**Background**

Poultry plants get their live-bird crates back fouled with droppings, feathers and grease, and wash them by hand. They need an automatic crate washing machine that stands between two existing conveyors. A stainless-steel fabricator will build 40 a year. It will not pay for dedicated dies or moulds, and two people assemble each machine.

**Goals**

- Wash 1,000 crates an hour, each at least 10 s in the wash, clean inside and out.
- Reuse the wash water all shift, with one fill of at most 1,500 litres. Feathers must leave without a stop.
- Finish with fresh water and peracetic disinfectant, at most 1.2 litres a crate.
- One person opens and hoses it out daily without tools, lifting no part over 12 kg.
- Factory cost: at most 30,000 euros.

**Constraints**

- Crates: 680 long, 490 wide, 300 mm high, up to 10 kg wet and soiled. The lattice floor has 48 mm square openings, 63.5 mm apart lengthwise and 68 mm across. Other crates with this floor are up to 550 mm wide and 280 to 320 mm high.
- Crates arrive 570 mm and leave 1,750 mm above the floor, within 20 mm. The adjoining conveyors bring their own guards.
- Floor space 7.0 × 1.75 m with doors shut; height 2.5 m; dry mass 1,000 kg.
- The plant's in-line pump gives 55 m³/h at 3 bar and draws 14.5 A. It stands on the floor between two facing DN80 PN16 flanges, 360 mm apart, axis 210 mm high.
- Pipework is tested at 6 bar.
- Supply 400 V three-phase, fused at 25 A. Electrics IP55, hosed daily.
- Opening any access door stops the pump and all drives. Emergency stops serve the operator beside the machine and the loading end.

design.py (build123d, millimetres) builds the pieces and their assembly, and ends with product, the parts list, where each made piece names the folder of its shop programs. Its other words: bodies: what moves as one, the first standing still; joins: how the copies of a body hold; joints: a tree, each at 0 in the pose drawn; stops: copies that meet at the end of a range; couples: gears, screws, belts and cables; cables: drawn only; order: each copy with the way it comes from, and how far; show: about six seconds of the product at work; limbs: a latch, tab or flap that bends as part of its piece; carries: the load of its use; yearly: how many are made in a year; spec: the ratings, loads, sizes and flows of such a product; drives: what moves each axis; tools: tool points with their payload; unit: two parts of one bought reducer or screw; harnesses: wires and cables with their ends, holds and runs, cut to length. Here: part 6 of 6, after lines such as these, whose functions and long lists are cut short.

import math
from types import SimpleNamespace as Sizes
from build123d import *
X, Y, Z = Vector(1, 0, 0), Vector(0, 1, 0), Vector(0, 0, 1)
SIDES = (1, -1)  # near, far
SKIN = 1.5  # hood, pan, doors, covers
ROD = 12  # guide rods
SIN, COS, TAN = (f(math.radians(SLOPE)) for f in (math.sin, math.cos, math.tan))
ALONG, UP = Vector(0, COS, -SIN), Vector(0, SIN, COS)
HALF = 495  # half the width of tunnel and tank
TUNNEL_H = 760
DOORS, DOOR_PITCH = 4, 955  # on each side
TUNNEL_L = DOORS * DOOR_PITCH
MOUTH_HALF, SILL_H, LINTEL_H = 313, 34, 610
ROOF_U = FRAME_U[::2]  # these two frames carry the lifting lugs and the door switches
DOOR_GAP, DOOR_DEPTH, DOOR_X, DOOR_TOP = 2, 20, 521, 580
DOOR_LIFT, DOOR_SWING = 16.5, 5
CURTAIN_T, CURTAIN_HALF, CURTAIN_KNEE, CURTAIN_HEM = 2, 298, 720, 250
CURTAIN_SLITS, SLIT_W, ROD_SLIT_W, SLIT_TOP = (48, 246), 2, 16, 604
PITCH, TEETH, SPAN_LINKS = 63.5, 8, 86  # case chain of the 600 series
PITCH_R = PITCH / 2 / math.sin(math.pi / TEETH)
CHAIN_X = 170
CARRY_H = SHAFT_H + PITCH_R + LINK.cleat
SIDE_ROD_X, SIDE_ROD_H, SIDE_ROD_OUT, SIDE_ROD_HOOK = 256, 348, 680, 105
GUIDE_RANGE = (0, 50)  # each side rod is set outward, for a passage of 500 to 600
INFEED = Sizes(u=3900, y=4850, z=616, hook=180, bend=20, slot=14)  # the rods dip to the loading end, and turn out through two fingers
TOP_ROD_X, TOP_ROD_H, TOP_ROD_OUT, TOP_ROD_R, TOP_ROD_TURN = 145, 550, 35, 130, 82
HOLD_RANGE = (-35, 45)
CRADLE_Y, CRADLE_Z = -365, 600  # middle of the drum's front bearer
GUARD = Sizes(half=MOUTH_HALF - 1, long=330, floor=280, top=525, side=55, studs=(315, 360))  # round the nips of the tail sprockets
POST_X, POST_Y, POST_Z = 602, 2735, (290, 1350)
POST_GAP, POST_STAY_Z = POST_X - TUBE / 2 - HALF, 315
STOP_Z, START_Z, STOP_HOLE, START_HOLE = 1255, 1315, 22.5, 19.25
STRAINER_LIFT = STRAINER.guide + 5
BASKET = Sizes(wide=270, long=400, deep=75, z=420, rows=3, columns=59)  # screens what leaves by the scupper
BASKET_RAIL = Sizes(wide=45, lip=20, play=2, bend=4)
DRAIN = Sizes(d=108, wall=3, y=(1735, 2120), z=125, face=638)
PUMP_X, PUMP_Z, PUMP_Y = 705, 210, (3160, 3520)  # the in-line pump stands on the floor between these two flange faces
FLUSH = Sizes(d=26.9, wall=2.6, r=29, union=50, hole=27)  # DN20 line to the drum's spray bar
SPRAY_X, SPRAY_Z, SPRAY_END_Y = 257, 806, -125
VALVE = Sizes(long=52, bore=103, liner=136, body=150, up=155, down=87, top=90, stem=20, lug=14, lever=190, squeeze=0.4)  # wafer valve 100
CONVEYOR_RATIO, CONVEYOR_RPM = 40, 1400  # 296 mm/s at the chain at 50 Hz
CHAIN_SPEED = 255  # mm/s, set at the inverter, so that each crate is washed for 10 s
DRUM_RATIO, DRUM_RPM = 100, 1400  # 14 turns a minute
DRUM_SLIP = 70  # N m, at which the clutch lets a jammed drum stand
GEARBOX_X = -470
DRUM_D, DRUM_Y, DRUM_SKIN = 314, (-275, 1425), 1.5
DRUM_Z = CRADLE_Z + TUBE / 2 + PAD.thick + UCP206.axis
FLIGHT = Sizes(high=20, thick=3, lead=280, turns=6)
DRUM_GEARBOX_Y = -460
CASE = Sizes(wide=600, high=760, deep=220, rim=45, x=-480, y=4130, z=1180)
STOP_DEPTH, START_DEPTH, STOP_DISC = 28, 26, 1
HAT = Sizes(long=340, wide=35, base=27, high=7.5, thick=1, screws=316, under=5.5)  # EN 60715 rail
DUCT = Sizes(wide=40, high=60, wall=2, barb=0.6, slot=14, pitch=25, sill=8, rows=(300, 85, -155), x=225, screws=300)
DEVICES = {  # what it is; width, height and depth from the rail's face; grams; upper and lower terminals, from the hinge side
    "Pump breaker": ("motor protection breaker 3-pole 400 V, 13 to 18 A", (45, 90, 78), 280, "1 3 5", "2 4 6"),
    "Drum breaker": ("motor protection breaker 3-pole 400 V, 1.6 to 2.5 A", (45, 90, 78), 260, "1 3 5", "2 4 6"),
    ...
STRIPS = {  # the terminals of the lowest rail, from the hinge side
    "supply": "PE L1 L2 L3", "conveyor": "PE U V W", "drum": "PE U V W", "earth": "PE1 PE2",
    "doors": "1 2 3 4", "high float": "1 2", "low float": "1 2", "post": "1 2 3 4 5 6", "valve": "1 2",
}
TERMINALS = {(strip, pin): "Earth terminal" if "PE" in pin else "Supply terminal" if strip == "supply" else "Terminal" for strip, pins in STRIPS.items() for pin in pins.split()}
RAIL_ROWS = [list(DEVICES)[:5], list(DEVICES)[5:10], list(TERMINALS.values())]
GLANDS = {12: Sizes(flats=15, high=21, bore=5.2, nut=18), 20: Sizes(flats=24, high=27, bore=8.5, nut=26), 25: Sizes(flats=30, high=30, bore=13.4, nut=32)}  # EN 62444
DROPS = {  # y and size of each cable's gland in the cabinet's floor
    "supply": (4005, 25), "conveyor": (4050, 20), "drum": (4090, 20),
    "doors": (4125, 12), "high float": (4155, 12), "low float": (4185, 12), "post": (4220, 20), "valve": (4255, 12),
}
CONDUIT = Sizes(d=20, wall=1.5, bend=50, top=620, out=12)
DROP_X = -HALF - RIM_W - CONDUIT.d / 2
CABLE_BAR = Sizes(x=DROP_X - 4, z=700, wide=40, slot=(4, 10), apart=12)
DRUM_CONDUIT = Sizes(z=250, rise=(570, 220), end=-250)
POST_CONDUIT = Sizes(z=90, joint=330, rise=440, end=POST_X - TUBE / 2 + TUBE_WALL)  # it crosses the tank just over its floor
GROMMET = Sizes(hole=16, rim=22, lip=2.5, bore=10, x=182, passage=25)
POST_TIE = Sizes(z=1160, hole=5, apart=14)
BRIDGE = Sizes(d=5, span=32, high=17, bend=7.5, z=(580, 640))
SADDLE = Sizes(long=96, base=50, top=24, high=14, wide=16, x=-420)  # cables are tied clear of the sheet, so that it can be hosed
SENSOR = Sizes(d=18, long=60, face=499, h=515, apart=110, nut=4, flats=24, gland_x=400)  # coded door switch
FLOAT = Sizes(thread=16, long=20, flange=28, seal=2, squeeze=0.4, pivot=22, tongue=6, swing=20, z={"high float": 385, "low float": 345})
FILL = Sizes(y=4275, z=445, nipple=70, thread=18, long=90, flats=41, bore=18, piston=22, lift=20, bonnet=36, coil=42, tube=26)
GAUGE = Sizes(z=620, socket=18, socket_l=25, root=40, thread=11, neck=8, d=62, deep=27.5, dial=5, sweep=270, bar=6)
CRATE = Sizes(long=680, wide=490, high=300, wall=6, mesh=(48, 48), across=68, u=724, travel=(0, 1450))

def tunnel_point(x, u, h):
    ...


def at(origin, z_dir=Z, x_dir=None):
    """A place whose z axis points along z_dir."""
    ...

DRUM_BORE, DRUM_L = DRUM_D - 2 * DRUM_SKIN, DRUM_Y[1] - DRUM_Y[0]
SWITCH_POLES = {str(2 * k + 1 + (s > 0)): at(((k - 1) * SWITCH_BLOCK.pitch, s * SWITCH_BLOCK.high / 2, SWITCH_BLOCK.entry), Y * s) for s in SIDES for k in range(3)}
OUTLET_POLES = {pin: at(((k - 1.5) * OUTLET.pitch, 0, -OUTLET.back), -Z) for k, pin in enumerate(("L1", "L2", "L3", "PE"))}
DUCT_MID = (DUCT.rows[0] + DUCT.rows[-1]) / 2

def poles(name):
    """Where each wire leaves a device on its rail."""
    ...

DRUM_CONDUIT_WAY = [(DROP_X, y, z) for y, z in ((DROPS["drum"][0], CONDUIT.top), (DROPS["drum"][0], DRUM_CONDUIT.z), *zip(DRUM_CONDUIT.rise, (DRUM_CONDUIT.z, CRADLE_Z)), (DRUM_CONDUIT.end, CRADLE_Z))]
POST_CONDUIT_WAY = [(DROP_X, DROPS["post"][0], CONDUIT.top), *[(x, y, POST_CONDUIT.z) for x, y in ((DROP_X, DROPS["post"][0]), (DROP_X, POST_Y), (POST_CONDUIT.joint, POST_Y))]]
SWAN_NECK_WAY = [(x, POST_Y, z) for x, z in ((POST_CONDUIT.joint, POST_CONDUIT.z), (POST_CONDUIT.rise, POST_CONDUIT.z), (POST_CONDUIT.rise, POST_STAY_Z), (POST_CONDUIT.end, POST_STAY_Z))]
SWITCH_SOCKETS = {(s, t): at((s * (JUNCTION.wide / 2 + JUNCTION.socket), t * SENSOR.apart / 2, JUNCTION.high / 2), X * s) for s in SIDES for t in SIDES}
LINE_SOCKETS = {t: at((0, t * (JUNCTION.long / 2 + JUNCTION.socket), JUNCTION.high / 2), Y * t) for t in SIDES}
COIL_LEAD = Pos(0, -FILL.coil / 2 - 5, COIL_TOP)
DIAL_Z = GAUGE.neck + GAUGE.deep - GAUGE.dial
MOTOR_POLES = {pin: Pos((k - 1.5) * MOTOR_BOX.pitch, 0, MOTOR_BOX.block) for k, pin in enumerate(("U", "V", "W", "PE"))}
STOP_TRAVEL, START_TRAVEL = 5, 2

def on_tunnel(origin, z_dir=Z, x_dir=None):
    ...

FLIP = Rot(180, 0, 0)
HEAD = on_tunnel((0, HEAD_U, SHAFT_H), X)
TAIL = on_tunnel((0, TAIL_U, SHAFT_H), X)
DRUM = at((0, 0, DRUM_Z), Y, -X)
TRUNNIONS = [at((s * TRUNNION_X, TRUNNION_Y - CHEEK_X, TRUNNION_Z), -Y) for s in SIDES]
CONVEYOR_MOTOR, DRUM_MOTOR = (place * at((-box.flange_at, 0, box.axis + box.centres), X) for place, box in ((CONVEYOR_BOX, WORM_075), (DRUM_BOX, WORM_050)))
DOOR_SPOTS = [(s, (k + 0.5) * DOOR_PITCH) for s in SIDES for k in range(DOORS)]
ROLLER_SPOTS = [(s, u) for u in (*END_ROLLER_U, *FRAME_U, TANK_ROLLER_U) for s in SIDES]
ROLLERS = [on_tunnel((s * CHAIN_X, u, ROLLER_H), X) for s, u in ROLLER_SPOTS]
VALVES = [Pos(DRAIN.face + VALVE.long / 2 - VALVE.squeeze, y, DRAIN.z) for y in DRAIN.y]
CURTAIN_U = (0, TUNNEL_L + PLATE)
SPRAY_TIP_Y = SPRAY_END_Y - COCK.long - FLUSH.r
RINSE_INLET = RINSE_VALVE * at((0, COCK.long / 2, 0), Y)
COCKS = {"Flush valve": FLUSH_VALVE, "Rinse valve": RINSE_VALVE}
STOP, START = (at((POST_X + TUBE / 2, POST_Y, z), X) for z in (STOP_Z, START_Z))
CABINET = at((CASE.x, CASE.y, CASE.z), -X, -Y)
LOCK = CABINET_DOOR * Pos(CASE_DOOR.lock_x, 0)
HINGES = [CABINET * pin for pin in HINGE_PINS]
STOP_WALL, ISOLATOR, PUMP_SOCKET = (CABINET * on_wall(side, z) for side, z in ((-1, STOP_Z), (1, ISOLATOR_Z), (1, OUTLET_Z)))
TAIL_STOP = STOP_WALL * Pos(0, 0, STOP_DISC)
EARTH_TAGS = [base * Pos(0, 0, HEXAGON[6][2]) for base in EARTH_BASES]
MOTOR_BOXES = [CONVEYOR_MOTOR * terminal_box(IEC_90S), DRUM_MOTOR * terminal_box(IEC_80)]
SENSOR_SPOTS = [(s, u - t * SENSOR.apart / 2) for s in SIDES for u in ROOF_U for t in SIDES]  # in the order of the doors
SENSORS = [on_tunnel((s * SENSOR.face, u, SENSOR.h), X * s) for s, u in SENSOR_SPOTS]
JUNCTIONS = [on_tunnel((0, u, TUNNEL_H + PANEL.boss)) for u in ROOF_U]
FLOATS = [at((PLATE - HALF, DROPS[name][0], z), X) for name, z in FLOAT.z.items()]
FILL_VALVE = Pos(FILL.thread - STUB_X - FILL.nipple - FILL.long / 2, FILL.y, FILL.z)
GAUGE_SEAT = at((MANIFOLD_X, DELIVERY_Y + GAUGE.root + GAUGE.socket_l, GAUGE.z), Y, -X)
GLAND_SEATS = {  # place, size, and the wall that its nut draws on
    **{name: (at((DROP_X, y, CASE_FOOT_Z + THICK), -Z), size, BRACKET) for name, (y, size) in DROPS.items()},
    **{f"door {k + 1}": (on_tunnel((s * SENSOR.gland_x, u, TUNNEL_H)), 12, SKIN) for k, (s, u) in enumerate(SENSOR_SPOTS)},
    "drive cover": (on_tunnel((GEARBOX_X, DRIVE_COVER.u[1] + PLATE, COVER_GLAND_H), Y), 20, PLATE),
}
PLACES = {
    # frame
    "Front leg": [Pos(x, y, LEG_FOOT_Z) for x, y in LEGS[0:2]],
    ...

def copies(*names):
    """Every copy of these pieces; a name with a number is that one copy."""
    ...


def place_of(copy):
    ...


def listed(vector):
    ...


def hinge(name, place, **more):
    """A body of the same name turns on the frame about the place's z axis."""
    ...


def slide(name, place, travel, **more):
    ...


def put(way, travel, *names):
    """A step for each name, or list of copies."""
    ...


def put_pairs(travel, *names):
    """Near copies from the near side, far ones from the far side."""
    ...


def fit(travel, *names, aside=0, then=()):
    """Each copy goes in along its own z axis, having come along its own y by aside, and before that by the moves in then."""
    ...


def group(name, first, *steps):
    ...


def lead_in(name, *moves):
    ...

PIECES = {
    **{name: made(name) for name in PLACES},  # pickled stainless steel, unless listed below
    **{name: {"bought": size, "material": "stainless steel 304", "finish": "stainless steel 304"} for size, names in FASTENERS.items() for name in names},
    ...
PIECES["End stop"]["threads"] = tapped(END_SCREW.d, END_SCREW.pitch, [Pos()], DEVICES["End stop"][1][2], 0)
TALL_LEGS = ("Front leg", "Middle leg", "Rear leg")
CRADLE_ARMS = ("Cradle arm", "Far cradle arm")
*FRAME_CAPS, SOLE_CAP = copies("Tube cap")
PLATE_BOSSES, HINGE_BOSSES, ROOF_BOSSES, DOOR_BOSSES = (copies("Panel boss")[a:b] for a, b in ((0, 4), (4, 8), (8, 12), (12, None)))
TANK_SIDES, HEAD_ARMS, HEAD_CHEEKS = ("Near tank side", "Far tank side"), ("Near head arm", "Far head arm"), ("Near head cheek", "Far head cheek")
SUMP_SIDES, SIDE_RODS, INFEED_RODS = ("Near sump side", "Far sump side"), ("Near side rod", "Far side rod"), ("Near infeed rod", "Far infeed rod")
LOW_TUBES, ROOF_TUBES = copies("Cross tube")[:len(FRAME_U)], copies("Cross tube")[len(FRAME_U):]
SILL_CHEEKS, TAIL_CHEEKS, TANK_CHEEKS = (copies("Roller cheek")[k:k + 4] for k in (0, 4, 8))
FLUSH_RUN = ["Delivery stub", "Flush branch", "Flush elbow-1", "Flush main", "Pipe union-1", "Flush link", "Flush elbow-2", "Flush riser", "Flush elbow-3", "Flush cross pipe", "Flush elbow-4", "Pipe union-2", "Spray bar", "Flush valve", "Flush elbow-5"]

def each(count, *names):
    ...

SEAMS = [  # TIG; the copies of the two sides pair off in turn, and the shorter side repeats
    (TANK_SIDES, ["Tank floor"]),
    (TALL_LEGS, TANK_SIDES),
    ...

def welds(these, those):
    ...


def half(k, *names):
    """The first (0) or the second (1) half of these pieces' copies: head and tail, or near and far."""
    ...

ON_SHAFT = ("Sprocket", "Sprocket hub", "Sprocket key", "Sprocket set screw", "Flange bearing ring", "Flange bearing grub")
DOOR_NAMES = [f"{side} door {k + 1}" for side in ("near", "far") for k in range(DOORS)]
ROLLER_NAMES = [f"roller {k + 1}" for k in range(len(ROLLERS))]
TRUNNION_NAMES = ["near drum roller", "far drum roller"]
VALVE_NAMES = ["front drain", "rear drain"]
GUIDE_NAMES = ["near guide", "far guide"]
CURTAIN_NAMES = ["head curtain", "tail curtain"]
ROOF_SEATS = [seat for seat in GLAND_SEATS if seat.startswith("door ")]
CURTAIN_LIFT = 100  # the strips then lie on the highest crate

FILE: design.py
CURTAIN_ROOTS = [tunnel_point(0, u + (CURTAIN_KNEE - SLIT_TOP) * TAN + CURTAIN_T / 2, SLIT_TOP) for u in CURTAIN_U]
CHAIN_PER_DEGREE = TEETH * PITCH / 360
HEAD_SPEED, DRUM_SPEED = CHAIN_SPEED / CHAIN_PER_DEGREE, 6 * DRUM_RPM / DRUM_RATIO  # degrees a second
HEAD_TORQUE, DRUM_TORQUE = 210, 55  # N m: the first is the motor's through a worm of 70 %, the second the gearbox's rating
CHAIN_PULL, DRUM_DRAG = 400, 100  # N: six crates and the chains on their strips; wet feathers on the flight
WASH_BAR = 3


def sprockets_on(k):
    wheels = [step for n, s in enumerate(SIDES, 2 * k + 1) for step in put(X * s, 450, [f"@sprocket {n}"])]
    return [*put(UP, 20, half(k, "Sprocket key")), *wheels, *fit(100, half(k, "Sprocket set screw"))]


def bearings_on(k):
    return [step for n, s in enumerate(SIDES, 2 * k + 1) for step in put(X * s, 230, [f"Flange bearing-{n}", f"Flange bearing ring-{n}"])]


def with_parts(unit, *parts):
    return copies(unit, *[f"{unit} {part}" for part in parts])


def lift_out(k, name):
    """The lower track's lip catches a door's foot; the door is lifted into the upper track, swung out and lowered off its pins."""
    side, u = DOOR_SPOTS[k]
    pivot = on_tunnel((side * DOOR_X, u, DOOR_TOP))
    moves = {"type": "turn-slide", "about": listed(ALONG * -side), "range": {"slide": [0, DOOR_LIFT], "turn": [0, DOOR_SWING]}, "after": {f"{name}.slide": DOOR_LIFT}}
    return {**hinge(name, pivot), **moves, "holds_by": [f"Door-{k + 1}", f"Lower door track-{k // DOORS + 1}"]}


def running(start, end, more):
    """Conveyor and drum at their working speeds, between two times in seconds."""
    moves = {"head shaft": end * HEAD_SPEED, "crate": end * HEAD_SPEED * CHAIN_PER_DEGREE, "drum": end * DRUM_SPEED, **more}
    return {"move": moves, "seconds": end - start, "steady": True}


def door_copies(k):
    return [f"Door-{k + 1}", DOOR_BOSSES[k], *[f"{name}-{k + 1}" for name in ("Drip lip", "Door magnet", "Magnet screw", "Door handle")], *copies("Handle screw")[2 * k:2 * k + 2]]


def slide_in(k):
    """Near doors run into their tracks from the head, far ones from the tail."""
    side, u = DOOR_SPOTS[k]
    return lead_in([f"@{DOOR_NAMES[k]}"], UP * 5, ALONG * (TUNNEL_L / 2 - u - side * (TUNNEL_L + DOOR_PITCH + 10) / 2), UP * 800)


def guide_copies(k):
    return [*copies(SIDE_RODS[k], INFEED_RODS[k]), *copies("Rod stay")[k::2]]


def guide_in(k):
    """A side guide is welded and pickled aside, goes in at the head, and is moved out onto its lugs."""
    rod, *rest = guide_copies(k)
    inward = X * -SIDES[k] * (SIDE_ROD_X + INFEED.hook + ROD - MOUTH_HALF)
    return [group(GUIDE_NAMES[k], rod, *put(X * SIDES[k], 50, rest)), *lead_in([f"@{GUIDE_NAMES[k]}"], inward, BY_HEAD)]


def gland_of(seat, piece="Gland"):
    size = GLAND_SEATS[seat][1]
    return f"{piece} M{size}-{[name for name in GLAND_SEATS if GLAND_SEATS[name][1] == size].index(seat) + 1}"


def glands(seats, piece="Gland"):
    return [gland_of(seat, piece) for seat in seats]


ALONG_RAILS = [copy for y, copy in sorted(((place.position.Y, copy) for name in DEVICES for place, copy in zip(PLACES[name], copies(name))), reverse=True)]
BY_HEAD, BY_TAIL, BY_DOOR = ALONG * -6000, ALONG * 4200, X * 1200  # the ways into the tunnel

ORDER = [
    # tank and frame
    {"put": copies("Tank floor")},
    *put(X, 100, "Near tank side"),
    *put(-X, 100, "Far tank side", "Strainer guide"),
    *put(Z, 500, "Weir", "Bulkhead", SOLE_CAP, "Basket post", "Basket rail"),
    *put_pairs(100, *TALL_LEGS),
    *put(-Y, 100, "Drum bearer", "Trunnion block", *CRADLE_ARMS, "Front drum bearer", "Drum gearbox shelf", "Spray bar arm"),
    *put(Y, 100, TANK_CHEEKS, "Tail rail", "Tail leg", "Guard stud"),
    *put(Z, 100, "Gusset", "Bearing pad", "Tail cross rail", "Trestle post", "Trestle beam", "Take-up plate", "Drum cover stud"),
    *put_pairs(40, "Take-up lug"),
    *put(-Z, 30, "Floor bearer", "Foot plate"),
    *fit(30, FRAME_CAPS, "Arm cap", copies("Beam cap")[:2]),
    *put(X, 150, "Overflow spout", "Drain stub", "Drain flange", "Suction stub", "Delivery stub", "Pump elbow", "Pump flange"),
    *put(-X, 100, "Riser elbow", "Cabinet stay"),
    *lead_in("Swan neck", X * -100, Z * 600),
    *put(-X, 900, "Post conduit", "Drum conduit", "Fill nipple"),
    *put(-Z, 120, "Foot lock nut", "Levelling foot"),
    # tunnel
    group(
        "tunnel", "Front pan",
        *put(ALONG, 50, "Rear pan"),
        *put(-UP, 100, *SUMP_SIDES, "Sump floor", "Sump back"),
        *put(-ALONG, 150, "Sump front"),
        *put(UP, 200, "Stringer", "Mullion", "Manifold", "Hoop stub"),
        *put(-ALONG, 50, "Manifold nipple"),
        *lead_in("Spray hoop", X * -10, UP * 900),
        *put(UP, 900, "Rinse arch"),
        *put(-ALONG, 300, "Arch cap", "Arch stay"),
        *put(UP, 900, LOW_TUBES, "Portal post", "Portal tube", "Guide lug", ROOF_TUBES),
        *fit(30, copies("Beam cap")[2:], then=[UP * 300]),
        *[step for name in ("Roller hanger", "Yoke lug") for step in lead_in(name, ALONG * -45, UP * 900)],
        *lead_in("Switch bracket", ALONG * -100, UP * 400),
        *lead_in("Chain rail", UP * 100, BY_HEAD),
        *put(-ALONG, 300, "Head sill", *HEAD_CHEEKS, "Head lintel"),
        *put(ALONG, 1300, "Tail plate"),
        *lead_in(copies("Tunnel conduit", "Rinse pipe"), BY_TAIL),
        *put(UP, 250, "Lifting lug", "Front hood", "Rear hood", ROOF_BOSSES),
        *fit(30, "Cable saddle"),
        *put_pairs(50, "Lower door track", "Upper door track"),
        *fit(200, "Door pin nut"),
        *put(-ALONG, 60, *HEAD_ARMS, "Splash shield", SILL_CHEEKS, "Sprocket guard"),
        *put(-X, 60, "Gearbox seat", "Drive cover back"),
        *put(ALONG, 60, TAIL_CHEEKS),
    ),
    *put(Z, 1200, ["@tunnel"]),
    *put(Y, 300, "Riser", "Gauge socket"),
    *put(-Y, 200, "Spout stay"),
    *put(-X, 100, "Cabinet post", "Cabinet foot", "Cable bar"),
    *fit(30, "Tie bridge"),
    # flushing line, rinse valve and control post; the weldment is then pickled and filled for a leak test
    *put(Z, 60, "Flush branch", "Flush elbow-1"),
    *put(X, 100, *FLUSH_RUN[3:9], "Post stay", "Post brace", "Control post"),
    *put(Z, 50, *FLUSH_RUN[9:-2], "Pipe clip-1"),
    *put(Y, 50, "Pipe clip-2"),
    *put(-Y, 50, with_parts("Flush valve", "ball", "lever", "nut"), FLUSH_RUN[-1]),
    *put(ALONG, 100, with_parts("Rinse valve", "ball", "lever", "nut"), "Rinse socket"),
    # drum screen; from here on, the screws of drives, hubs and bearings that have no locking nut get thread lock
    group(
        "drum", "Drum skin",
        *put(-Y, DRUM_L, "Drum flight", "Drum band-1"),
        {"put": ["Drum spider-2"], "from": listed(-Y), "travel": 2 * FLIGHT.lead, "lead": FLIGHT.lead, "at": listed(DRUM.position)},
        *put(-Y, 300, "Drum spider-1", "Drum shaft"),
        *put(Y, 50, "Drum band-2", "Drum lip"),
    ),
    *fit(18, "Drum nozzle", then=[X * -100, Y * -2000]),
    *fit(90, copies("Roller sleeve")[len(ROLLERS):], "Drum roller", "Trunnion washer", "Trunnion bolt", then=[Z * 150, Y * -2000]),
    *lead_in(["@drum"], Y * -60, X * -110, Z * 130, Y * -2000),
    *put(-Y, 200, with_parts("Pillow block", "ring")),
    *fit(12, "Pillow block grub"),
    *fit(35, "Pillow block washer", "Pillow block bolt"),
    *put(Z, 20, "Drum drive key"),
    *put(-Y, 150, with_parts("Drum gearbox", "output", "worm")),
    *put(X, 200, "Shelf nut"),
    *fit(30, "Shelf bolt"),
    *fit(-80, with_parts("Drum motor", "cowl", "shaft")),
    *fit(17, "Drum motor screw", aside=35),
    # nozzles and conveyor
    *fit(250, "Wash nozzle", "Rinse nozzle", "Wear strip", "Strip screw", then=[BY_HEAD]),
    *fit(30, "Strip nut"),
    *fit(60, "Manifold seal", "Manifold cap", then=[UP * 120, BY_DOOR]),
    *[group(name, f"Return roller-{k + 1}", *put(X, 70, f"Roller sleeve-{k + 1}")) for k, name in enumerate(ROLLER_NAMES)],
    *[step for name in ROLLER_NAMES[:2] for step in put(-ALONG, 90, [f"@{name}"])],
    *[step for name, (s, u) in zip(ROLLER_NAMES[2:-2], ROLLER_SPOTS[2:-2]) for step in lead_in([f"@{name}"], ALONG * 200, X * -s * CHAIN_X, UP * 400, BY_HEAD)],
    *[step for name, s in zip(ROLLER_NAMES[-2:], SIDES) for step in lead_in([f"@{name}"], Y * 75, X * -s * CHAIN_X, Z * 900)],
    *fit(85, "Roller bolt", then=[ALONG * 35, UP * 400, BY_HEAD]),
    *fit(25, "Roller nut", then=[ALONG * 35, UP * 400, BY_HEAD]),
    *[group(f"sprocket {k + 1}", hub, *put(X, 40, f"Sprocket-{k + 1}")) for k, hub in enumerate(copies("Sprocket hub"))],
    group(
        "head shaft", "Head shaft", *sprockets_on(0), *bearings_on(0),
        *fit(30, half(0, "Flange bearing grub")),
        *put(UP, 20, "Conveyor drive key"),
        *put(-X, 150, with_parts("Conveyor gearbox", "output", "worm")),
        *fit(-100, with_parts("Conveyor motor", "cowl", "shaft")),
        *fit(36, "Conveyor motor bolt", aside=80),
        *fit(16, "Conveyor motor nut", aside=-80),
    ),
    *put(-ALONG, 250, ["@head shaft"]),
    *lead_in("Seat nut", ALONG * -700),
    *fit(35, "Seat washer", "Seat bolt"),
    group("tail shaft", "Tail shaft", *sprockets_on(1)),
    *put(ALONG, 250, ["@tail shaft"]),
    *bearings_on(1),
    *fit(62, half(0, "Bearing bolt"), then=[UP * 400]),
    *fit(45, half(1, "Bearing bolt"), "Bearing washer", "Bearing nut"),
    *fit(12, half(1, "Flange bearing grub")),
    *fit(110, "Take-up lock nut", "Take-up screw"),
    *[{"put": [chain], "in_place": "threaded"} for chain in copies("Chain")],
    *put(Y, GUARD.long + 10, "Tail guard", "Guard nut"),
    # valves and sensors
    group("strainer", "Suction strainer", *put(Z, 200, "Strainer lid")),
    *lead_in(["@strainer"], Z * STRAINER_LIFT, X * -185, Y * -850, X * 175, Z * 195, Y * -450, Z * 95, X * 900),
    *lead_in("Feather basket", Z * BASKET_RAIL.lip, Y * BASKET.long, Z * 900),
    *put(X, 100, copies("Drain valve body", "Drain valve liner", "Drain valve disc", "Drain valve lever")),
    *fit(80, "Valve bolt"),
    *fit(25, "Valve nut", then=[Y * -2500]),
    *put(-X, 150, with_parts("Fill valve", "piston", "coil", "nut")),
    *put(X, 60, "Float seal", copies("Float switch", "Float")),
    *fit(120, "Float nut", copies("Pressure gauge", "Gauge dial", "Gauge pointer")),
    *fit(20, "Conduit bush", "Grommet"),
    *fit(12, glands(["drive cover"]), glands(["drive cover"], "Gland nut"), "Motor gland", then=[UP * 300]),
    *fit(70, "Switch front nut", "Door switch", "Junction box", "Junction screw", "Bridging plug", glands(ROOF_SEATS)),
    *fit(30, "Switch back nut", then=[UP * -100, BY_DOOR]),
    *fit(340, glands(ROOF_SEATS, "Gland nut"), then=[BY_DOOR]),
    # side guides, curtains and hold-down; the rods are set to a sample crate
    *[step for k in range(len(SIDES)) for step in guide_in(k)],
    *fit(40, copies("Guide washer")[:-2], copies("Guide clamp screw")[:-2], then=[ALONG * 50, BY_DOOR]),
    *fit(40, copies("Guide washer")[-2:], copies("Guide clamp screw")[-2:], then=[ALONG * -70, BY_DOOR]),
    *put(ALONG, 150, "Curtain-1"),
    *fit(70, "Curtain bar-2", then=[UP * -300, BY_DOOR]),
    *fit(30, "Curtain bar-1", half(0, "Curtain bolt")),
    *fit(70, half(0, "Curtain nut"), half(1, "Curtain bolt"), then=[UP * -300, BY_DOOR]),
    group("hold-down", "Top rod-1", *put(UP, 50, "Hold-down yoke"), *put(-UP, 50, "Top rod-2")),
    *lead_in(["@hold-down"], UP * -150, BY_TAIL),
    *fit(30, "Yoke washer", "Yoke clamp screw", then=[UP * -200, BY_TAIL]),
    *lead_in("Crate", BY_TAIL),
    *put(ALONG, 400, "Curtain-2"),
    *fit(30, "Curtain bar-3", half(1, "Curtain nut")),
    # doors
    *[group(name, door_copies(k)[0], *fit(30, *door_copies(k)[1:])) for k, name in enumerate(DOOR_NAMES)],
    *[step for k in (*reversed(range(DOORS)), *range(DOORS, 2 * DOORS)) for step in slide_in(k)],
    *fit(200, "Door pin"),
    # the cabinet is welded, pickled, fitted out and wired on the bench
    group(
        "panel", "Mounting plate",
        *fit(30, "Clinch nut", "Top hat rail", "Rail screw"),
        *put(-Y, HAT.long, *ALONG_RAILS),
        *fit(50, "End stop screw"),
        *fit(150, "Row duct", "Side duct", "Duct screw"),
    ),
    group(
        "cabinet", "Gland plate",
        *put(Z, 100, "Cabinet shell", "Cabinet end"),
        *put(-X, 250, PLATE_BOSSES, HINGE_BOSSES, "Cabinet front"),
        *put(-X, 250, ["@panel"], "Panel screw"),
        *fit(40, glands(DROPS), "Stop disc", "Pump socket", "Socket screw", copies("Earth stud")[:2]),
        *fit(30, glands(DROPS, "Gland nut"), then=[Z * 40, X * -200]),
        *fit(50, "Emergency stop nut-2", "Main switch", "Socket nut", copies("Earth base nut")[:2], then=[X * -200]),
        *fit(60, ["Emergency stop body-2", "Emergency stop head-2"], copies("Main switch plate", "Main switch knob")),
        *fit(50, copies("Earth nut")[:2], then=[X * -200]),
        *[step for lid, s in zip(copies("Side duct lid"), SIDES) for step in fit(5, lid, then=[Y * s * 20, X * -200])],
        *fit(200, "Row duct lid"),
    ),
    *put(-X, 300, ["@cabinet"]),
    *fit(30, "Cabinet bolt"),
    *[step for k, s in enumerate(SIDES) for step in fit(50, half(k, "Cabinet nut"), then=[Y * s * 20, X * -200])],
    *fit(70, "Earth stud-4", then=[X * -200]),
    *fit(30, "Earth stud-5", copies("Earth base nut")[3:], copies("Earth nut")[3:]),
    # the cables are drawn in; then buttons, lids and covers
    *put(Z, 120, "Emergency stop nut-1"),
    *fit(60, ["Emergency stop body-1", "Emergency stop head-1"]),
    *put(Z, 60, "Start button nut"),
    *fit(60, copies("Start button body", "Start button head"), "Post plug", "Motor box lid", "Lid screw"),
    group(
        "cabinet door", "Cabinet door",
        *put(-Y, 30, copies("Hinge cap half", "Hinge pin half")),
        *fit(40, "Earth stud-3", "Earth base nut-3", "Earth nut-3", "Cabinet seal", "Lock nut", copies("Lock body", "Lock spindle")),
        *put(X, 30, "Lock tongue", "Lock screw"),
    ),
    *lead_in(["@cabinet door"], Y * -20, X * -100),
    *fit(20, "Hinge screw"),
    group("drive cover", "Drive cover", *put(X, 30, "Drive cover face", "Cover tab-1")),
    *put(-ALONG, 700, ["@drive cover"]),
    group("drum cover", "Drum cover", *put(Z, 320, "Drum cover top"), *put(-X, 30, "Cover tab-2"), *put(X, 30, "Cover tab-3")),
    *put(Z, 320, ["@drum cover"]),
    *fit(25, "Drum cover nut", "Drive cover screw", "Drive cover nut"),
]


# ---- Wiring
def along(place, z=0):
    return {"at": listed((place * Pos(0, 0, z)).position), "along": listed(place.z_axis.direction)}


def wire_end(copy, by, place, **more):
    return {"on": copy, "by": by, "at": listed(place.position), "out": listed(place.z_axis.direction), "row": listed(place.x_axis.direction), **more}


def clamped(copy, clamps):
    """Ferrules in a row of clamps, each a place by the name of its pin."""
    places = list(clamps.values())
    middle = sum((place.position for place in places), Vector()) / len(places)
    return {**wire_end(copy, "ferrule", places[0], pins={pin: listed(place.position) for pin, place in clamps.items()}), "at": listed(middle)}


def earthed(k, out):
    face = EARTH_TAGS[k - 1]
    return wire_end(f"Earth base nut-{k}", "ring M6", at(face.position, out, face.z_axis.direction))

def on_copy(copy, clamps):
    return {pin: (copy, place_of(copy) * place) for pin, place in clamps.items()}


def strip_clamps(strip, side):
    """The upper ("1") or lower ("2") clamps of a terminal strip: copy and place by pin."""
    clamps = {}
    for pin in STRIPS[strip].split():
        kind = TERMINALS[strip, pin]
        alike = [key for key, other in TERMINALS.items() if other == kind]
        clamps |= on_copy(f"{kind}-{alike.index((strip, pin)) + 1}", {pin: poles(kind)[side]})
    return clamps


def tags(depth, pins):
    return {pin: at((4 * k - 2 * (len(pins) - 1), 0, -depth), -Z) for k, pin in enumerate(pins)}


STOP_POLES, START_POLES = tags(STOP_DEPTH, ("11", "12", "21", "22")), tags(START_DEPTH, ("13", "14"))
CLAMPS = {
    **{name: on_copy(f"{name}-1", poles(name)) for name in RAIL_ROWS[0] + RAIL_ROWS[1]},
    **{strip: strip_clamps(strip, "1") for strip in STRIPS},
    "Main switch": on_copy("Main switch-1", SWITCH_POLES),
    "Pump socket": on_copy("Pump socket-1", OUTLET_POLES),
    "Stop": on_copy("Emergency stop body-2", STOP_POLES),
}
AMPS = {"supply": 19.4, "pump": 14.5, "conveyor": 2.6, "drum": 1.9, "control": 0.4}
POWER = [  # net, wire, amps, and the clamps that it links in turn
    *[link for line, phase, top, foot in zip(("L1", "L2", "L3"), "UVW", "135", "246") for link in (
        (f"supply {line}", "6 mm2 black", AMPS["supply"], f"supply.{line}", f"Main switch.{top}"),
        (line, "6 mm2 black", AMPS["supply"], f"Main switch.{foot}", f"Pump breaker.{top}"),
        (line, "2.5 mm2 black", AMPS["supply"] - AMPS["pump"], f"Pump breaker.{top}", f"Drum breaker.{top}", f"Conveyor breaker.{top}"),
        (f"pump {line}", "4 mm2 black", AMPS["pump"], f"Pump breaker.{foot}", f"Pump contactor.{top}"),
        (f"pump {phase}", "4 mm2 black", AMPS["pump"], f"Pump contactor.{foot}", f"Pump socket.{line}"),
        (f"drum {line}", "1.5 mm2 black", AMPS["drum"], f"Drum breaker.{foot}", f"Drum contactor.{top}"),
        (f"drum {phase}", "1.5 mm2 black", AMPS["drum"], f"Drum contactor.{foot}", f"drum.{phase}"),
        (f"conveyor {line}", "1.5 mm2 black", AMPS["conveyor"], f"Conveyor breaker.{foot}", f"Conveyor inverter.{line}"),
        (f"conveyor {phase}", "1.5 mm2 black", AMPS["conveyor"], f"Conveyor inverter.{phase}", f"conveyor.{phase}"),
    )],
    *[link for line, top, foot in zip(("L1", "L2"), "13", "24") for link in (
        (line, "2.5 mm2 black", AMPS["control"], f"Conveyor breaker.{top}", f"Control breaker.{top}"),
        (f"control {line}", "1.5 mm2 black", AMPS["control"], f"Control breaker.{foot}", f"Control supply.{line}"),
    )],
    ("PE", "6 mm2 green-yellow", 0, "supply.PE", "Earth stud.1"),
    ("PE", "4 mm2 green-yellow", 0, "earth.PE1", "Pump socket.PE"),
    ("PE", "2.5 mm2 green-yellow", 0, "conveyor.PE", "Conveyor inverter.PE"),
    ("PE", "1.5 mm2 green-yellow", 0, "earth.PE2", "Control supply.PE"),
]
CONTROL = [(net, "0.75 mm2 blue", *rest) for net, *rest in (
    ("+24V", 0.3, "Control supply.P1", "Safety relay.A1", "Logic relay.P"),
    ("+24V", 1.1, "Control supply.P2", "Safety relay.13", "Logic relay.C2", "post.5", "low float.1", "high float.1"),
    ("0V", 0.3, "Control supply.M1", "Logic relay.M", "Safety relay.A2", "Conveyor inverter.COM"),
    ("0V", 1.1, "Control supply.M2", "Pump contactor.A2", "Drum contactor.A2", "valve.2"),
    *[link for n, out, back in ((1, 1, 2), (2, 3, 4)) for link in (  # two channels through both stops and all doors
        (f"S{n}1", 0.05, f"Safety relay.S{n}1", f"Stop.{n}1"),
        (f"stops {n}", 0.05, f"Stop.{n}2", f"post.{out}"),
        (f"doors {n}", 0.05, f"post.{back}", f"doors.{out}"),
        (f"S{n}2", 0.05, f"doors.{back}", f"Safety relay.S{n}2"),
    )],
    ("S33", 0.05, "Safety relay.S33", "Pump contactor.21"),
    ("feedback", 0.05, "Pump contactor.22", "Drum contactor.21"),
    ("S34", 0.05, "Drum contactor.22", "Safety relay.S34"),
    ("safe", 0.6, "Logic relay.I4", "Safety relay.14", "Logic relay.C1", "Conveyor inverter.STO"),
    ("start", 0.01, "post.6", "Logic relay.I1"),
    ("low float", 0.01, "low float.2", "Logic relay.I2"),
    ("high float", 0.01, "high float.2", "Logic relay.I3"),
    ("run drum", 0.25, "Logic relay.Q1", "Drum contactor.A1"),
    ("run pump", 0.25, "Logic relay.Q2", "Pump contactor.A1"),
    ("run conveyor", 0.01, "Logic relay.Q3", "Conveyor inverter.RUN"),
    ("fill", 0.5, "Logic relay.Q4", "valve.1"),
)]


def panel_harness(name, links, side, level):
    """From each row of clamps the wires pass the nearest slot of a duct; the rows' ducts meet in the one on this side."""
    ends, holds, runs, wires, nodes, rows = {}, {}, [], [], set(), {}

    def pin_name(clamp):
        device, pin = clamp.split(".")
        if device == "Earth stud":
            ends[device] = earthed(1, -Z)
            return clamp
        copy, place = CLAMPS[device][pin]
        end = f"{device} {'top' if place.z_axis.direction.Z > 0.5 else 'foot'}"
        rows.setdefault(end, {})[pin] = place
        ends[end] = clamped(copy, rows[end])
        return f"{end}.{pin}"

    def point(x, y, z=level):
        return (CABINET * Pos(x, y, z)).position

    def node(x, y):
        key = f"duct {x:.0f} {y:.0f}"
        nodes.add((x, y))
        holds[key] = {"at": listed(point(x, y)), "along": listed(Z if abs(x) == DUCT.x else Y)}
        return key

    for net, wire, amps, *clamps in links:
        pins = [pin_name(clamp) for clamp in clamps]
        wires += [[net, a, b, wire, round(amps, 2)] for a, b in zip(pins, pins[1:])]
    for key, end in ends.items():
        start, rise = Plane(CABINET).to_local_coords(Vector(end["at"])), end["out"][2]
        if abs(start.X) < DUCT.x:
            x, y = DUCT.pitch * round(start.X / DUCT.pitch), min(DUCT.rows, key=lambda row: abs(row - start.Y))
            way = [point(x, y - rise * DUCT.wide / 2, (start.Z + level) / 2)]
        else:
            x, y = side * DUCT.x, DUCT_MID + DUCT.pitch * round((start.Y + 45 * rise - DUCT_MID) / DUCT.pitch)
            y = next((row for row in DUCT.rows if abs(row - y) < DUCT.pitch), max(y, DUCT.rows[-1]))
            way = [point(side * min(abs(start.X) - 14 * (not rise), DUCT.x + 45), y, z) for z in (start.Z - 25, level + 12)]
        runs.append({"via": [key, *[listed(p) for p in way], node(x, y)], "dressed": True})
    for duct, y in zip(copies("Row duct"), DUCT.rows):
        node(side * DUCT.x, y)
        line = sorted(spot for spot in nodes if spot[1] == y)
        runs += [{"via": [node(*a), node(*b)], "in": duct} for a, b in zip(line, line[1:])]
    line = sorted(spot for spot in nodes if spot[0] == side * DUCT.x)
    runs += [{"via": [node(*a), node(*b)], "in": copies("Side duct")[SIDES.index(side)]} for a, b in zip(line, line[1:])]
    for key in list(holds):  # where only two runs meet, the bundle just turns a corner
        pair = [run for run in runs if key in run["via"]]
        if len(pair) == 2:
            first, second = (run["via"][::1 if run["via"][-1] == key else -1] for run in pair)
            pair[0].update(pair[1], via=[*first[:-1], holds.pop(key)["at"], *reversed(second[:-1])])
            runs.remove(pair[1])
    return {"name": name, "after": "Main switch knob-1", "ends": ends, "holds": holds, "runs": runs, "wires": wires}


def cable(name, after, kind, cores, first, *way):
    """One cable from its first end; free lengths, points and holds follow in turn, and the last is its other end."""
    *way, last = way
    holds = {f"hold {k}": item for k, item in enumerate(way) if isinstance(item, dict)}
    via = [f"hold {k}" if isinstance(item, dict) else listed(item) if isinstance(item, (tuple, Vector)) else item for k, item in enumerate(way)]
    return {
        "name": name, "after": after, "ends": {"a": first, "b": last}, "holds": holds, "runs": [["a", *via, "b"]],
        "cables": [{"kind": kind, "d": CABLES[kind], "from": "a", "to": "b", "cores": cores}],
    }


def cores(nets, pins, colours, amps):
    return [[net, pin, pin, colour, 0 if net == "PE" else amps] for net, pin, colour in zip(nets, pins, colours.split())]


def mains_cores(strip):
    pins = STRIPS[strip].split()
    return cores(["PE", *[f"{strip} {pin}" for pin in pins[1:]]], pins, "green-yellow brown black grey", AMPS[strip])


def safety_cores(nets):
    return cores(nets, "1234", "brown white blue black", 0.05)


def gripped(copy, z=0):
    return {"by": copy, **along(place_of(copy), z)}


def in_gland(seat):
    return gripped(gland_of(seat), GLANDS[GLAND_SEATS[seat][1]].high - 5)


def tied(copy, kind):
    top = SADDLE.high + SKIN if "saddle" in copy else BRIDGE.high + BRIDGE.d / 2
    return {"tie": copy, **along(place_of(copy) * at((0, 0, top + CABLES[kind] / 2), X))}


def from_cabinet(strip, kind, length):
    """From the terminals through the gland to a tie on the cable bar."""
    clamps = strip_clamps(strip, "2")
    first = clamped(list(clamps.values())[len(clamps) // 2][0], {pin: place for pin, (copy, place) in clamps.items()})
    grip, tie = in_gland(strip), {"tie": "Cable bar-1", **along(Pos(CABLE_BAR.x + CABLES[kind] / 2, DROPS[strip][0], CABLE_BAR.z))}
    return first, length, grip, math.ceil(math.dist(grip["at"], tie["at"])), tie


def to_motor(k, motor):
    return gripped(f"Motor gland-{k + 1}", GLANDS[20].high - 5), 86, clamped(motor, {pin: MOTOR_BOXES[k] * pole for pin, pole in MOTOR_POLES.items()})


def drawn_through(way):
    """The middle line of a bent conduit."""
    return [edge @ f for edge in Wire(FilletPolyline(*way, radius=CONDUIT.bend).edges()).order_edges() for f in (0.25, 0.5, 0.75, 1)][:-1]


def plugged(box, socket):
    return wire_end(f"Junction box-{box + 1}", "M12 4", JUNCTIONS[box] * socket, fitted_in_place=True, keyed="each cable reaches its own socket only")


def door_lead(k):
    (side, u), box = SENSOR_SPOTS[k], k % DOORS // 2
    socket = SWITCH_SOCKETS[side, 1 if u > ROOF_U[box] else -1]
    lead = wire_end(f"Door switch-{k + 1}", "lead", SENSORS[k] * Pos(0, 0, -SENSOR.long) * FLIP)
    nets = [f"door {k + 1} {contact}" for contact in (13, 14, 23, 24)]
    return cable(f"Door switch {k + 1}", gland_of("door 1", "Gland nut"), SAFETY_CABLE, safety_cores(nets), lead, 295, in_gland(f"door {k + 1}"), 350, plugged(box, socket))


def float_lead(k, name):
    lead = wire_end(f"Float switch-{k + 1}", "lead", FLOATS[k] * Pos(0, 0, -FLOAT.long) * FLIP)
    return cable(name.capitalize(), CABINET_UP, PAIR, cores(["+24V", name], "12", "brown blue", 0.01), *from_cabinet(name, PAIR, 132), CABLE_BAR.z - FLOAT.z[name] + 35, (DROP_X, DROPS[name][0], FLOAT.z[name] + 50), lead)


def post_cable():
    """In the post its jacket ends, and the cores go on to the two buttons."""
    nets, colours = ["stops 1", "doors 1", "stops 2", "doors 2", "+24V", "start"], "white brown green yellow grey pink"
    wall = Pos(POST_CONDUIT.end + CABLES[POST_CABLE] / 2, POST_Y, POST_TIE.z)
    harness = cable(
        "Control post", CABINET_UP, POST_CABLE, cores(nets, "123456", colours, 0.05), *from_cabinet("post", POST_CABLE, 138), 80, gripped("Conduit bush-5"),
        4115, *drawn_through(POST_CONDUIT_WAY[:-1] + SWAN_NECK_WAY[1:]), SWAN_NECK_WAY[-1], (POST_X + 12, POST_Y, POST_STAY_Z + 35), {"tie": "Control post-1", **along(wall)},
        40, {"on": "Control post-1", "by": "strip", **along(wall, 40)},
    )
    buttons = {"stop": ("Emergency stop body-1", STOP_POLES), "start": ("Start button body-1", START_POLES)}
    harness["ends"] |= {name: clamped(copy, {pin: place_of(copy) * pole for pin, pole in own.items()}) for name, (copy, own) in buttons.items()}
    harness["runs"] += [["b", 85, "stop"], ["b", 138, [POST_X - 12, POST_Y + 16, STOP_Z], "start"]]
    pins = [f"{name}.{pin}" for name, (copy, own) in buttons.items() for pin in own]
    harness["wires"] = [[net, f"b.{k}", pin, f"0.5 mm2 {colour}", 0.05] for k, (net, pin, colour) in enumerate(zip(nets, pins, colours.split()), 1)]
    return harness


CABLES = {"4G6 cable": 13.4, "4G1.5 screened cable": 8.5, "4G1.5 cable": 8, "6x0.5 cable": 7.5, "4x0.34 cable": 5.2, "2x0.5 cable": 5}
SUPPLY_CABLE, SCREENED_CABLE, MOTOR_CABLE, POST_CABLE, SAFETY_CABLE, PAIR = CABLES
CABINET_UP = "Cabinet nut-8"
TIES = {k: tied(saddle, SAFETY_CABLE) for k, saddle in enumerate(copies("Cable saddle"), 1)}
HARNESSES = [
    panel_harness("Panel power", POWER, 1, 34),
    panel_harness("Panel control", CONTROL, -1, 58),
    {
        # its second ring goes under the door's nut once the door hangs
        "name": "Door bond", "after": "Main switch knob-1", "ends": {"wall": earthed(2, Z), "door": earthed(3, -Z)},
        "runs": [["wall", 240, "door"]], "wires": [["PE", "wall.1", "door.1", "4 mm2 flex green-yellow", 0]],
    },
    {
        "name": "Frame bond", "after": "Earth base nut-5", "ends": {"cabinet": earthed(4, -Y), "frame": earthed(5, -Y)},
        "runs": [["cabinet", 200, "frame"]], "wires": [["PE", "cabinet.1", "frame.1", "6 mm2 flex green-yellow", 0]],
    },
    cable(
        "Works supply", CABINET_UP, SUPPLY_CABLE, mains_cores("supply"), *from_cabinet("supply", SUPPLY_CABLE, 148),
        780, (DROP_X - 35, DROPS["supply"][0], DRUM_CONDUIT.z), {"by": "open", "at": [CASE.x - CASE.deep, DROPS["supply"][0], 8], "out": listed(X)},
    ),
    cable(
        "Conveyor motor", CABINET_UP, SCREENED_CABLE, mains_cores("conveyor"), *from_cabinet("conveyor", SCREENED_CABLE, 140), 170, tied("Tie bridge-2", SCREENED_CABLE),
        360, gripped("Conduit bush-1"), 3850, gripped("Conduit bush-2"), 178, in_gland("drive cover"), 315, *to_motor(0, "Conveyor motor-1"),
    ),
    cable(
        "Drum motor", CABINET_UP, MOTOR_CABLE, mains_cores("drum"), *from_cabinet("drum", MOTOR_CABLE, 137), 80, gripped("Conduit bush-3"), 4840, *drawn_through(DRUM_CONDUIT_WAY), gripped("Conduit bush-4"),
        1150, (DROP_X - 30, CRADLE_Y + 35, CRADLE_Z), *[(x, CRADLE_Y, CRADLE_Z) for x in (DROP_X, -HALF, GROMMET.x - 40)], PLACES["Grommet"][1].position, *to_motor(1, "Drum motor-1"),
    ),
    post_cable(),
    *[float_lead(k, name) for k, name in enumerate(FLOAT.z)],
    cable("Fill valve", CABINET_UP, PAIR, cores(["fill", "0V"], "12", "brown blue", 0.5), *from_cabinet("valve", PAIR, 135), 185, wire_end("Fill valve coil-1", "lead", FILL_VALVE * COIL_LEAD)),
    *[door_lead(k) for k in range(2 * DOORS)],
    cable(
        "Door link", "Junction screw-1", SAFETY_CABLE, safety_cores([f"front doors {k}" for k in "1234"]), plugged(0, LINE_SOCKETS[1]),
        425, TIES[1], 415, TIES[2], 415, TIES[3], 425, plugged(1, LINE_SOCKETS[-1]),
    ),
    cable(
        "Door line", CABINET_UP, SAFETY_CABLE, safety_cores(["doors 1", "S12", "doors 2", "S22"]), *from_cabinet("doors", SAFETY_CABLE, 135),
        270, tied("Tie bridge-1", SAFETY_CABLE), 500, TIES[8], 345, TIES[7], 240, tunnel_point(SADDLE.x, TUNNEL_L + 20, TUNNEL_H + 20),
        TIES[6], 340, TIES[5], 340, TIES[4], 315, plugged(1, LINE_SOCKETS[1]),
    ),
]

product = {
    "name": "Automatic crate washing machine",
    "yearly": 40,
    "pieces": PIECES,
    "bodies": {
        "frame": copies("Tank floor"),
        "head shaft": [*copies("Head shaft", "Conveyor drive key", "Conveyor gearbox output"), *half(0, *ON_SHAFT)],
        "tail shaft": [*copies("Tail shaft"), *half(1, *ON_SHAFT)],
        "conveyor rotor": copies("Conveyor motor shaft", "Conveyor gearbox worm"),
        "drum": copies("Drum shaft", "Drum skin", "Drum band", "Drum lip", "Drum spider", "Drum flight", "Pillow block ring", "Pillow block grub", "Drum drive key", "Drum gearbox output"),
        "drum rotor": copies("Drum motor shaft", "Drum gearbox worm"),
        **{name: [f"Return roller-{k + 1}"] for k, name in enumerate(ROLLER_NAMES)},
        **{name: [copy] for name, copy in zip(TRUNNION_NAMES, copies("Drum roller"))},
        **{name: door_copies(k) for k, name in enumerate(DOOR_NAMES)},
        **{name: [f"Drain valve disc-{k + 1}", f"Drain valve lever-{k + 1}"] for k, name in enumerate(VALVE_NAMES)},
        **{valve.lower(): copies(f"{valve} ball", f"{valve} lever", f"{valve} nut") for valve in COCKS},
        "hold-down": copies("Top rod", "Hold-down yoke"),
        **{name: guide_copies(k) for k, name in enumerate(GUIDE_NAMES)},
        "stop button": ["Emergency stop head-1"],
        "tail stop button": ["Emergency stop head-2"],
        "cabinet door": copies("Cabinet door", "Cabinet seal", "Hinge cap half", "Lock body", "Lock nut", "Earth stud-3", "Earth base nut-3", "Earth nut-3"),
        "cabinet lock": copies("Lock spindle", "Lock tongue", "Lock screw"),
        "main switch": copies("Main switch knob"),
        "start button": copies("Start button head"),
        **{name: [copy] for name, copy in zip(FLOAT.z, copies("Float"))},
        "fill valve": copies("Fill valve piston"),
        "pointer": copies("Gauge pointer"),
        "crate": copies("Crate"),
    },
    "joins": [
        *[weld for seam in SEAMS for weld in welds(*seam)],
        ["Post plug-1", "Control post-1", "press"],
        *[[nut, "Mounting plate-1", "press"] for nut in copies("Clinch nut")],  # the sheet flows into their knurls
        ["Suction strainer-1", "Tank floor-1", "rests"],
        *[["Feather basket-1", rail, "rests"] for rail in copies("Basket rail")],
        ["Cabinet seal-1", "Cabinet door-1", "glue"],
        *[[bush, conduit, "press"] for bush, conduit in zip(copies("Conduit bush"), each(2, "Tunnel conduit", "Drum conduit", "Post conduit"))],
        *[[lid, duct, "snap"] for lid, duct in zip(copies("Row duct lid", "Side duct lid"), copies("Row duct", "Side duct"))],
    ],
    "joints": [
        hinge("head shaft", HEAD),
        hinge("tail shaft", TAIL),  # its bearings are also set along their slots by the take-up screws
        hinge("conveyor rotor", CONVEYOR_MOTOR),
        hinge("drum", DRUM),
        hinge("drum rotor", DRUM_MOTOR),
        *[hinge(name, place) for name, place in zip(ROLLER_NAMES + TRUNNION_NAMES, ROLLERS + TRUNNIONS)],
        *[lift_out(k, name) for k, name in enumerate(DOOR_NAMES)],
        *[hinge(name, place, range=[0, 90], holds_by=[f"Drain valve lever-{k + 1}", f"Drain valve body-{k + 1}"]) for k, (name, place) in enumerate(zip(VALVE_NAMES, VALVES))],
        *[hinge(valve.lower(), place * FLIP, range=[0, 90], holds_by=copies(f"{valve} ball", valve)) for valve, place in COCKS.items()],
        slide("hold-down", on_tunnel((0, TUNNEL_L / 2, TOP_ROD_H)), HOLD_RANGE, holds_by=["Hold-down yoke-1", "Yoke lug-1"]),
        *[slide(name, on_tunnel((SIDES[k] * SIDE_ROD_X, TUNNEL_L / 2, SIDE_ROD_H), X * SIDES[k]), GUIDE_RANGE, holds_by=[f"Rod stay-{k + 1}", f"Guide lug-{k + 1}"]) for k, name in enumerate(GUIDE_NAMES)],
        hinge("cabinet door", HINGES[0], range=[0, 180], lifts_off=True, after={"cabinet lock": 90}),
        hinge("cabinet lock", LOCK, on="cabinet door", range=[0, 90], holds_by=copies("Lock spindle", "Lock body")),
        hinge("main switch", ISOLATOR, range=[-90, 0], holds_by=copies("Main switch knob", "Main switch plate")),
        slide("stop button", STOP, (-STOP_TRAVEL, 0), holds_by=["Emergency stop head-1", "Emergency stop body-1"]),
        slide("tail stop button", TAIL_STOP, (-STOP_TRAVEL, 0), holds_by=["Emergency stop head-2", "Emergency stop body-2"]),
        slide("start button", START, (-START_TRAVEL, 0), holds_by=copies("Start button head", "Start button body")),  # its own spring returns it
        *[hinge(name, place, range=[0, FLOAT.swing], holds_by="load") for name, place in zip(FLOAT.z, PLACES["Float"])],
        slide("fill valve", FILL_VALVE, (0, FILL.lift)),
        hinge("pointer", GAUGE_SEAT * Pos(0, 0, DIAL_Z) * FLIP, range=[0, GAUGE.sweep], holds_by="load"),
        slide("crate", on_tunnel((0, CRATE.u, CARRY_H), -Y), CRATE.travel, loose=True, after={"head curtain": CURTAIN_LIFT}),  # the chains carry it, and it lifts the strips itself
    ],
    "stops": [
        *[{"joint": name, "at": angle, "between": [f"Drain valve lever-{k + 1}", f"Drain valve body-{k + 1}"]} for k, name in enumerate(VALVE_NAMES) for angle in (0, 90)],
        *[{"joint": valve.lower(), "at": angle, "between": copies(f"{valve} lever", valve)} for valve in COCKS for angle in (0, 90)],
        *[{"joint": "hold-down", "at": end, "between": ["Hold-down yoke-1", "Yoke clamp screw-1"]} for end in HOLD_RANGE],
        *[{"joint": name, "at": end, "between": [f"Rod stay-{k + 1}", f"Guide clamp screw-{k + 1}"]} for k, name in enumerate(GUIDE_NAMES) for end in GUIDE_RANGE],
        *[{"joint": name, "at": angle, "between": [f"Float-{k + 1}", f"Float switch-{k + 1}"]} for k, name in enumerate(FLOAT.z) for angle in (0, FLOAT.swing)],
        *[{"joint": "fill valve", "at": end, "between": copies("Fill valve piston", "Fill valve")} for end in (0, FILL.lift)],
        {"joint": "cabinet door", "at": 180, "between": copies("Cabinet door", "Hinge pin half-1")},
        *[{"joint": f"{name}.slide", "at": end, "between": [f"Door-{k + 1}", f"{track} door track-{k // DOORS + 1}"]} for k, name in enumerate(DOOR_NAMES) for end, track in ((0, "Lower"), (DOOR_LIFT, "Upper"))],
    ],
    "couples": [
        {"follows": "conveyor rotor", "drive": "head shaft", "ratio": CONVEYOR_RATIO, "between": copies("Conveyor gearbox worm", "Conveyor gearbox output"), "unit": True},
        {"follows": "drum rotor", "drive": "drum", "ratio": DRUM_RATIO, "between": copies("Drum gearbox worm", "Drum gearbox output"), "unit": True},
        *[{"follows": "tail shaft", "drive": "head shaft", "ratio": 1, "between": [f"Sprocket-{k + 2}", f"Sprocket-{k}"], "belt": f"Chain-{k}"} for k in (1, 2)],
        *[{"follows": name, "drive": "head shaft", "between": [f"Return roller-{k + 1}", f"Sprocket-{k % 2 + 1}"], "belt": f"Chain-{k % 2 + 1}", "crossed": True} for k, name in enumerate(ROLLER_NAMES)],
        *[{"follows": name, "drive": "drum", "between": [copy, "Drum band-2"], "friction": True} for name, copy in zip(TRUNNION_NAMES, copies("Drum roller"))],
    ],
    "limbs": [  # the strips bend along their whole length, each by itself
        {"name": name, "of": copy, "box": [[-HALF, 0, 0], [HALF, SLIT_TOP, SLIT_TOP]], "at": listed(root), "axis": listed(-X), "range": [0, CURTAIN_LIFT]}
        for name, copy, root in zip(CURTAIN_NAMES, copies("Curtain"), CURTAIN_ROOTS)
    ],
    "drives": [
        {"joint": "head shaft", "by": copies("Conveyor motor", "Conveyor motor shaft"), "rated": HEAD_TORQUE, "peak": HEAD_TORQUE, "speed": HEAD_SPEED, "brake": False},  # the inverter holds the motor to its rated torque
        {"joint": "drum", "by": copies("Drum motor", "Drum motor shaft"), "rated": DRUM_TORQUE, "peak": DRUM_SLIP, "speed": DRUM_SPEED, "brake": False},  # the slip clutch limits the peak
        {"joint": "fill valve", "by": copies("Fill valve", "Fill valve piston"), "rated": 20, "peak": 30, "speed": 200, "brake": False},
    ],
    "tools": [{"on": "Crate-1", "at": listed(PLACES["Crate"][0].position), "payload_kg": 60}],  # six wet, soiled crates
    "carries": [{"on": copies("Wear strip"), "newtons": 600}, {"on": copies("Tank floor"), "newtons": 12750}],  # the crates; 1300 litres of water
    # Electrics. Works supply 400 V 50 Hz three-phase, 19.4 A, fused at 25 A, by 4G6 to terminals and main switch; control supply 24 V DC, 5 A.
    #   pump 7.5 kW, 14.5 A, which stands apart: pump breaker and contactor, 4 mm2 to the 32 A socket
    #   conveyor motor 1.1 kW, 2.6 A: conveyor breaker and inverter, 4G1.5 screened through the tunnel conduit
    #   drum motor 0.75 kW, 1.9 A: drum breaker and contactor, 4G1.5 through the drum conduit and the front bearer
    #   two emergency stops and eight door switches in series, two channels of 24 V 0.05 A: safety relay, which drops both
    #     contactors and the inverter's torque; 6 x 0.5 to the post, 4 x 0.34 to the two junction boxes and to each switch
    #   start button, 24 V 0.01 A: input I1 of the logic relay, which starts drum, pump and conveyor in turn (Q1 to Q3); the post's cable
    #   low float (I2, stops the pump) and high float (I3, shuts the fill valve), 24 V 0.01 A: 2 x 0.5 each
    #   fill valve, 24 V 0.5 A: output Q4, 2 x 0.5
    #   earth: 6 mm2 to the cabinet's stud, straps from the cabinet to its door and to the frame, and a core to each motor and the socket
    "cables": [],
    "harnesses": HARNESSES,
    "order": ORDER,
    "show": [
        {"move": {"rinse valve": 90}, "seconds": 0.4},
        {"move": {"start button": -START_TRAVEL}, "seconds": 0.3},
        {"move": {"start button": 0}, "seconds": 0.2},
        running(0, 0.7, {"pointer": GAUGE.sweep * WASH_BAR / GAUGE.bar}),
        running(0.7, 1.5, {"head curtain": CURTAIN_LIFT}),
        running(1.5, 3.5, {}),
        {"move": {"stop button": -STOP_TRAVEL, "pointer": 0}, "seconds": 0.3},
        {"move": {"rinse valve": 0, **{name: 90 for name in (*VALVE_NAMES, "flush valve")}}, "seconds": 1.3},
    ],
    "spec": {
        "size": [None, None, 2200],
        "grams": 850000,
        "volts": 400,
        "watts": 9350,  # with the pump
        "ip": 55,
        "mates": [
            *[[copy, "PN16 flange 80"] for copy in copies("Pump flange")],
            *[[copy, "PN16 flange 100"] for copy in copies("Drain flange")],
            ["Head shaft-1", "keyed shaft 28", listed((HEAD * Pos(0, 0, GEARBOX_X)).position), listed(-X)],
            ["Drum shaft-1", "keyed shaft 25", [0, DRUM_GEARBOX_Y, DRUM_Z], listed(-Y)],
            ["Bearing pad-1", "UCP 206 frame"],
            ["Control post-1", "22 hole"],
            ["Rinse socket-1", "G3/4 port"],
            ["Fill valve-1", "G1 port", listed((FILL_VALVE * Pos(-FILL.long / 2, 0)).position), listed(-X)],
        ],
        "work": [
            {"drive": "head shaft", "by": "motor", "out": "tail shaft", "travel": 360, "newtons": round(CHAIN_PULL * PITCH_R), "rated": 1000 * HEAD_TORQUE},
            {"drive": "drum", "by": "motor", "out": "drum", "travel": 360, "newtons": DRUM_DRAG * DRUM_D / 2, "rated": 1000 * DRUM_TORQUE},
        ],
        "loads": [{"joint": "head shaft", "newton_metres": HEAD_TORQUE}, {"joint": "drum", "newton_metres": DRUM_TORQUE}, {"in": "Manifold-1", "bar": 6}],
        "flows": [
            {"of": "water", "bar": WASH_BAR, "in": [PUMP_X, PUMP_Y[1] + 5, PUMP_Z], "out": listed(PLACES["Wash nozzle"][0].position), "bore": 3},
            {"of": "water", "bar": WASH_BAR, "in": [PUMP_X, PUMP_Y[1] + 5, PUMP_Z], "out": listed(PLACES["Drum nozzle"][0].position), "bore": 3},
            {"of": "water", "bar": WASH_BAR, "in": [SPRAY_X, SPRAY_END_Y + 10, SPRAY_Z], "out": [SPRAY_X, SPRAY_TIP_Y, SPRAY_Z - FLUSH.r + 3], "open": {"flush valve": 90}, "shut": {"flush valve": 0}, "bore": 15},
            {"of": "water", "bar": 4, "in": listed(RINSE_INLET.position), "out": listed(PLACES["Rinse nozzle"][0].position), "open": {"rinse valve": 90}, "shut": {"rinse valve": 0}, "bore": 1},
            {"of": "water", "bar": 4, "in": listed((FILL_VALVE * Pos(5 - FILL.long / 2, 0)).position), "out": [-HALF, FILL.y, FILL.z], "open": {"fill valve": FILL.lift}, "shut": {"fill valve": 0}, "bore": 15},
            *[{"of": "water", "bar": 0.04, "in": [HALF + 5, y, DRAIN.z], "out": [DRAIN.face + VALVE.long - 2, y + 30, DRAIN.z], "open": {name: 90}, "shut": {name: 0}, "bore": 30} for name, y in zip(VALVE_NAMES, DRAIN.y)],
        ],
    },
}
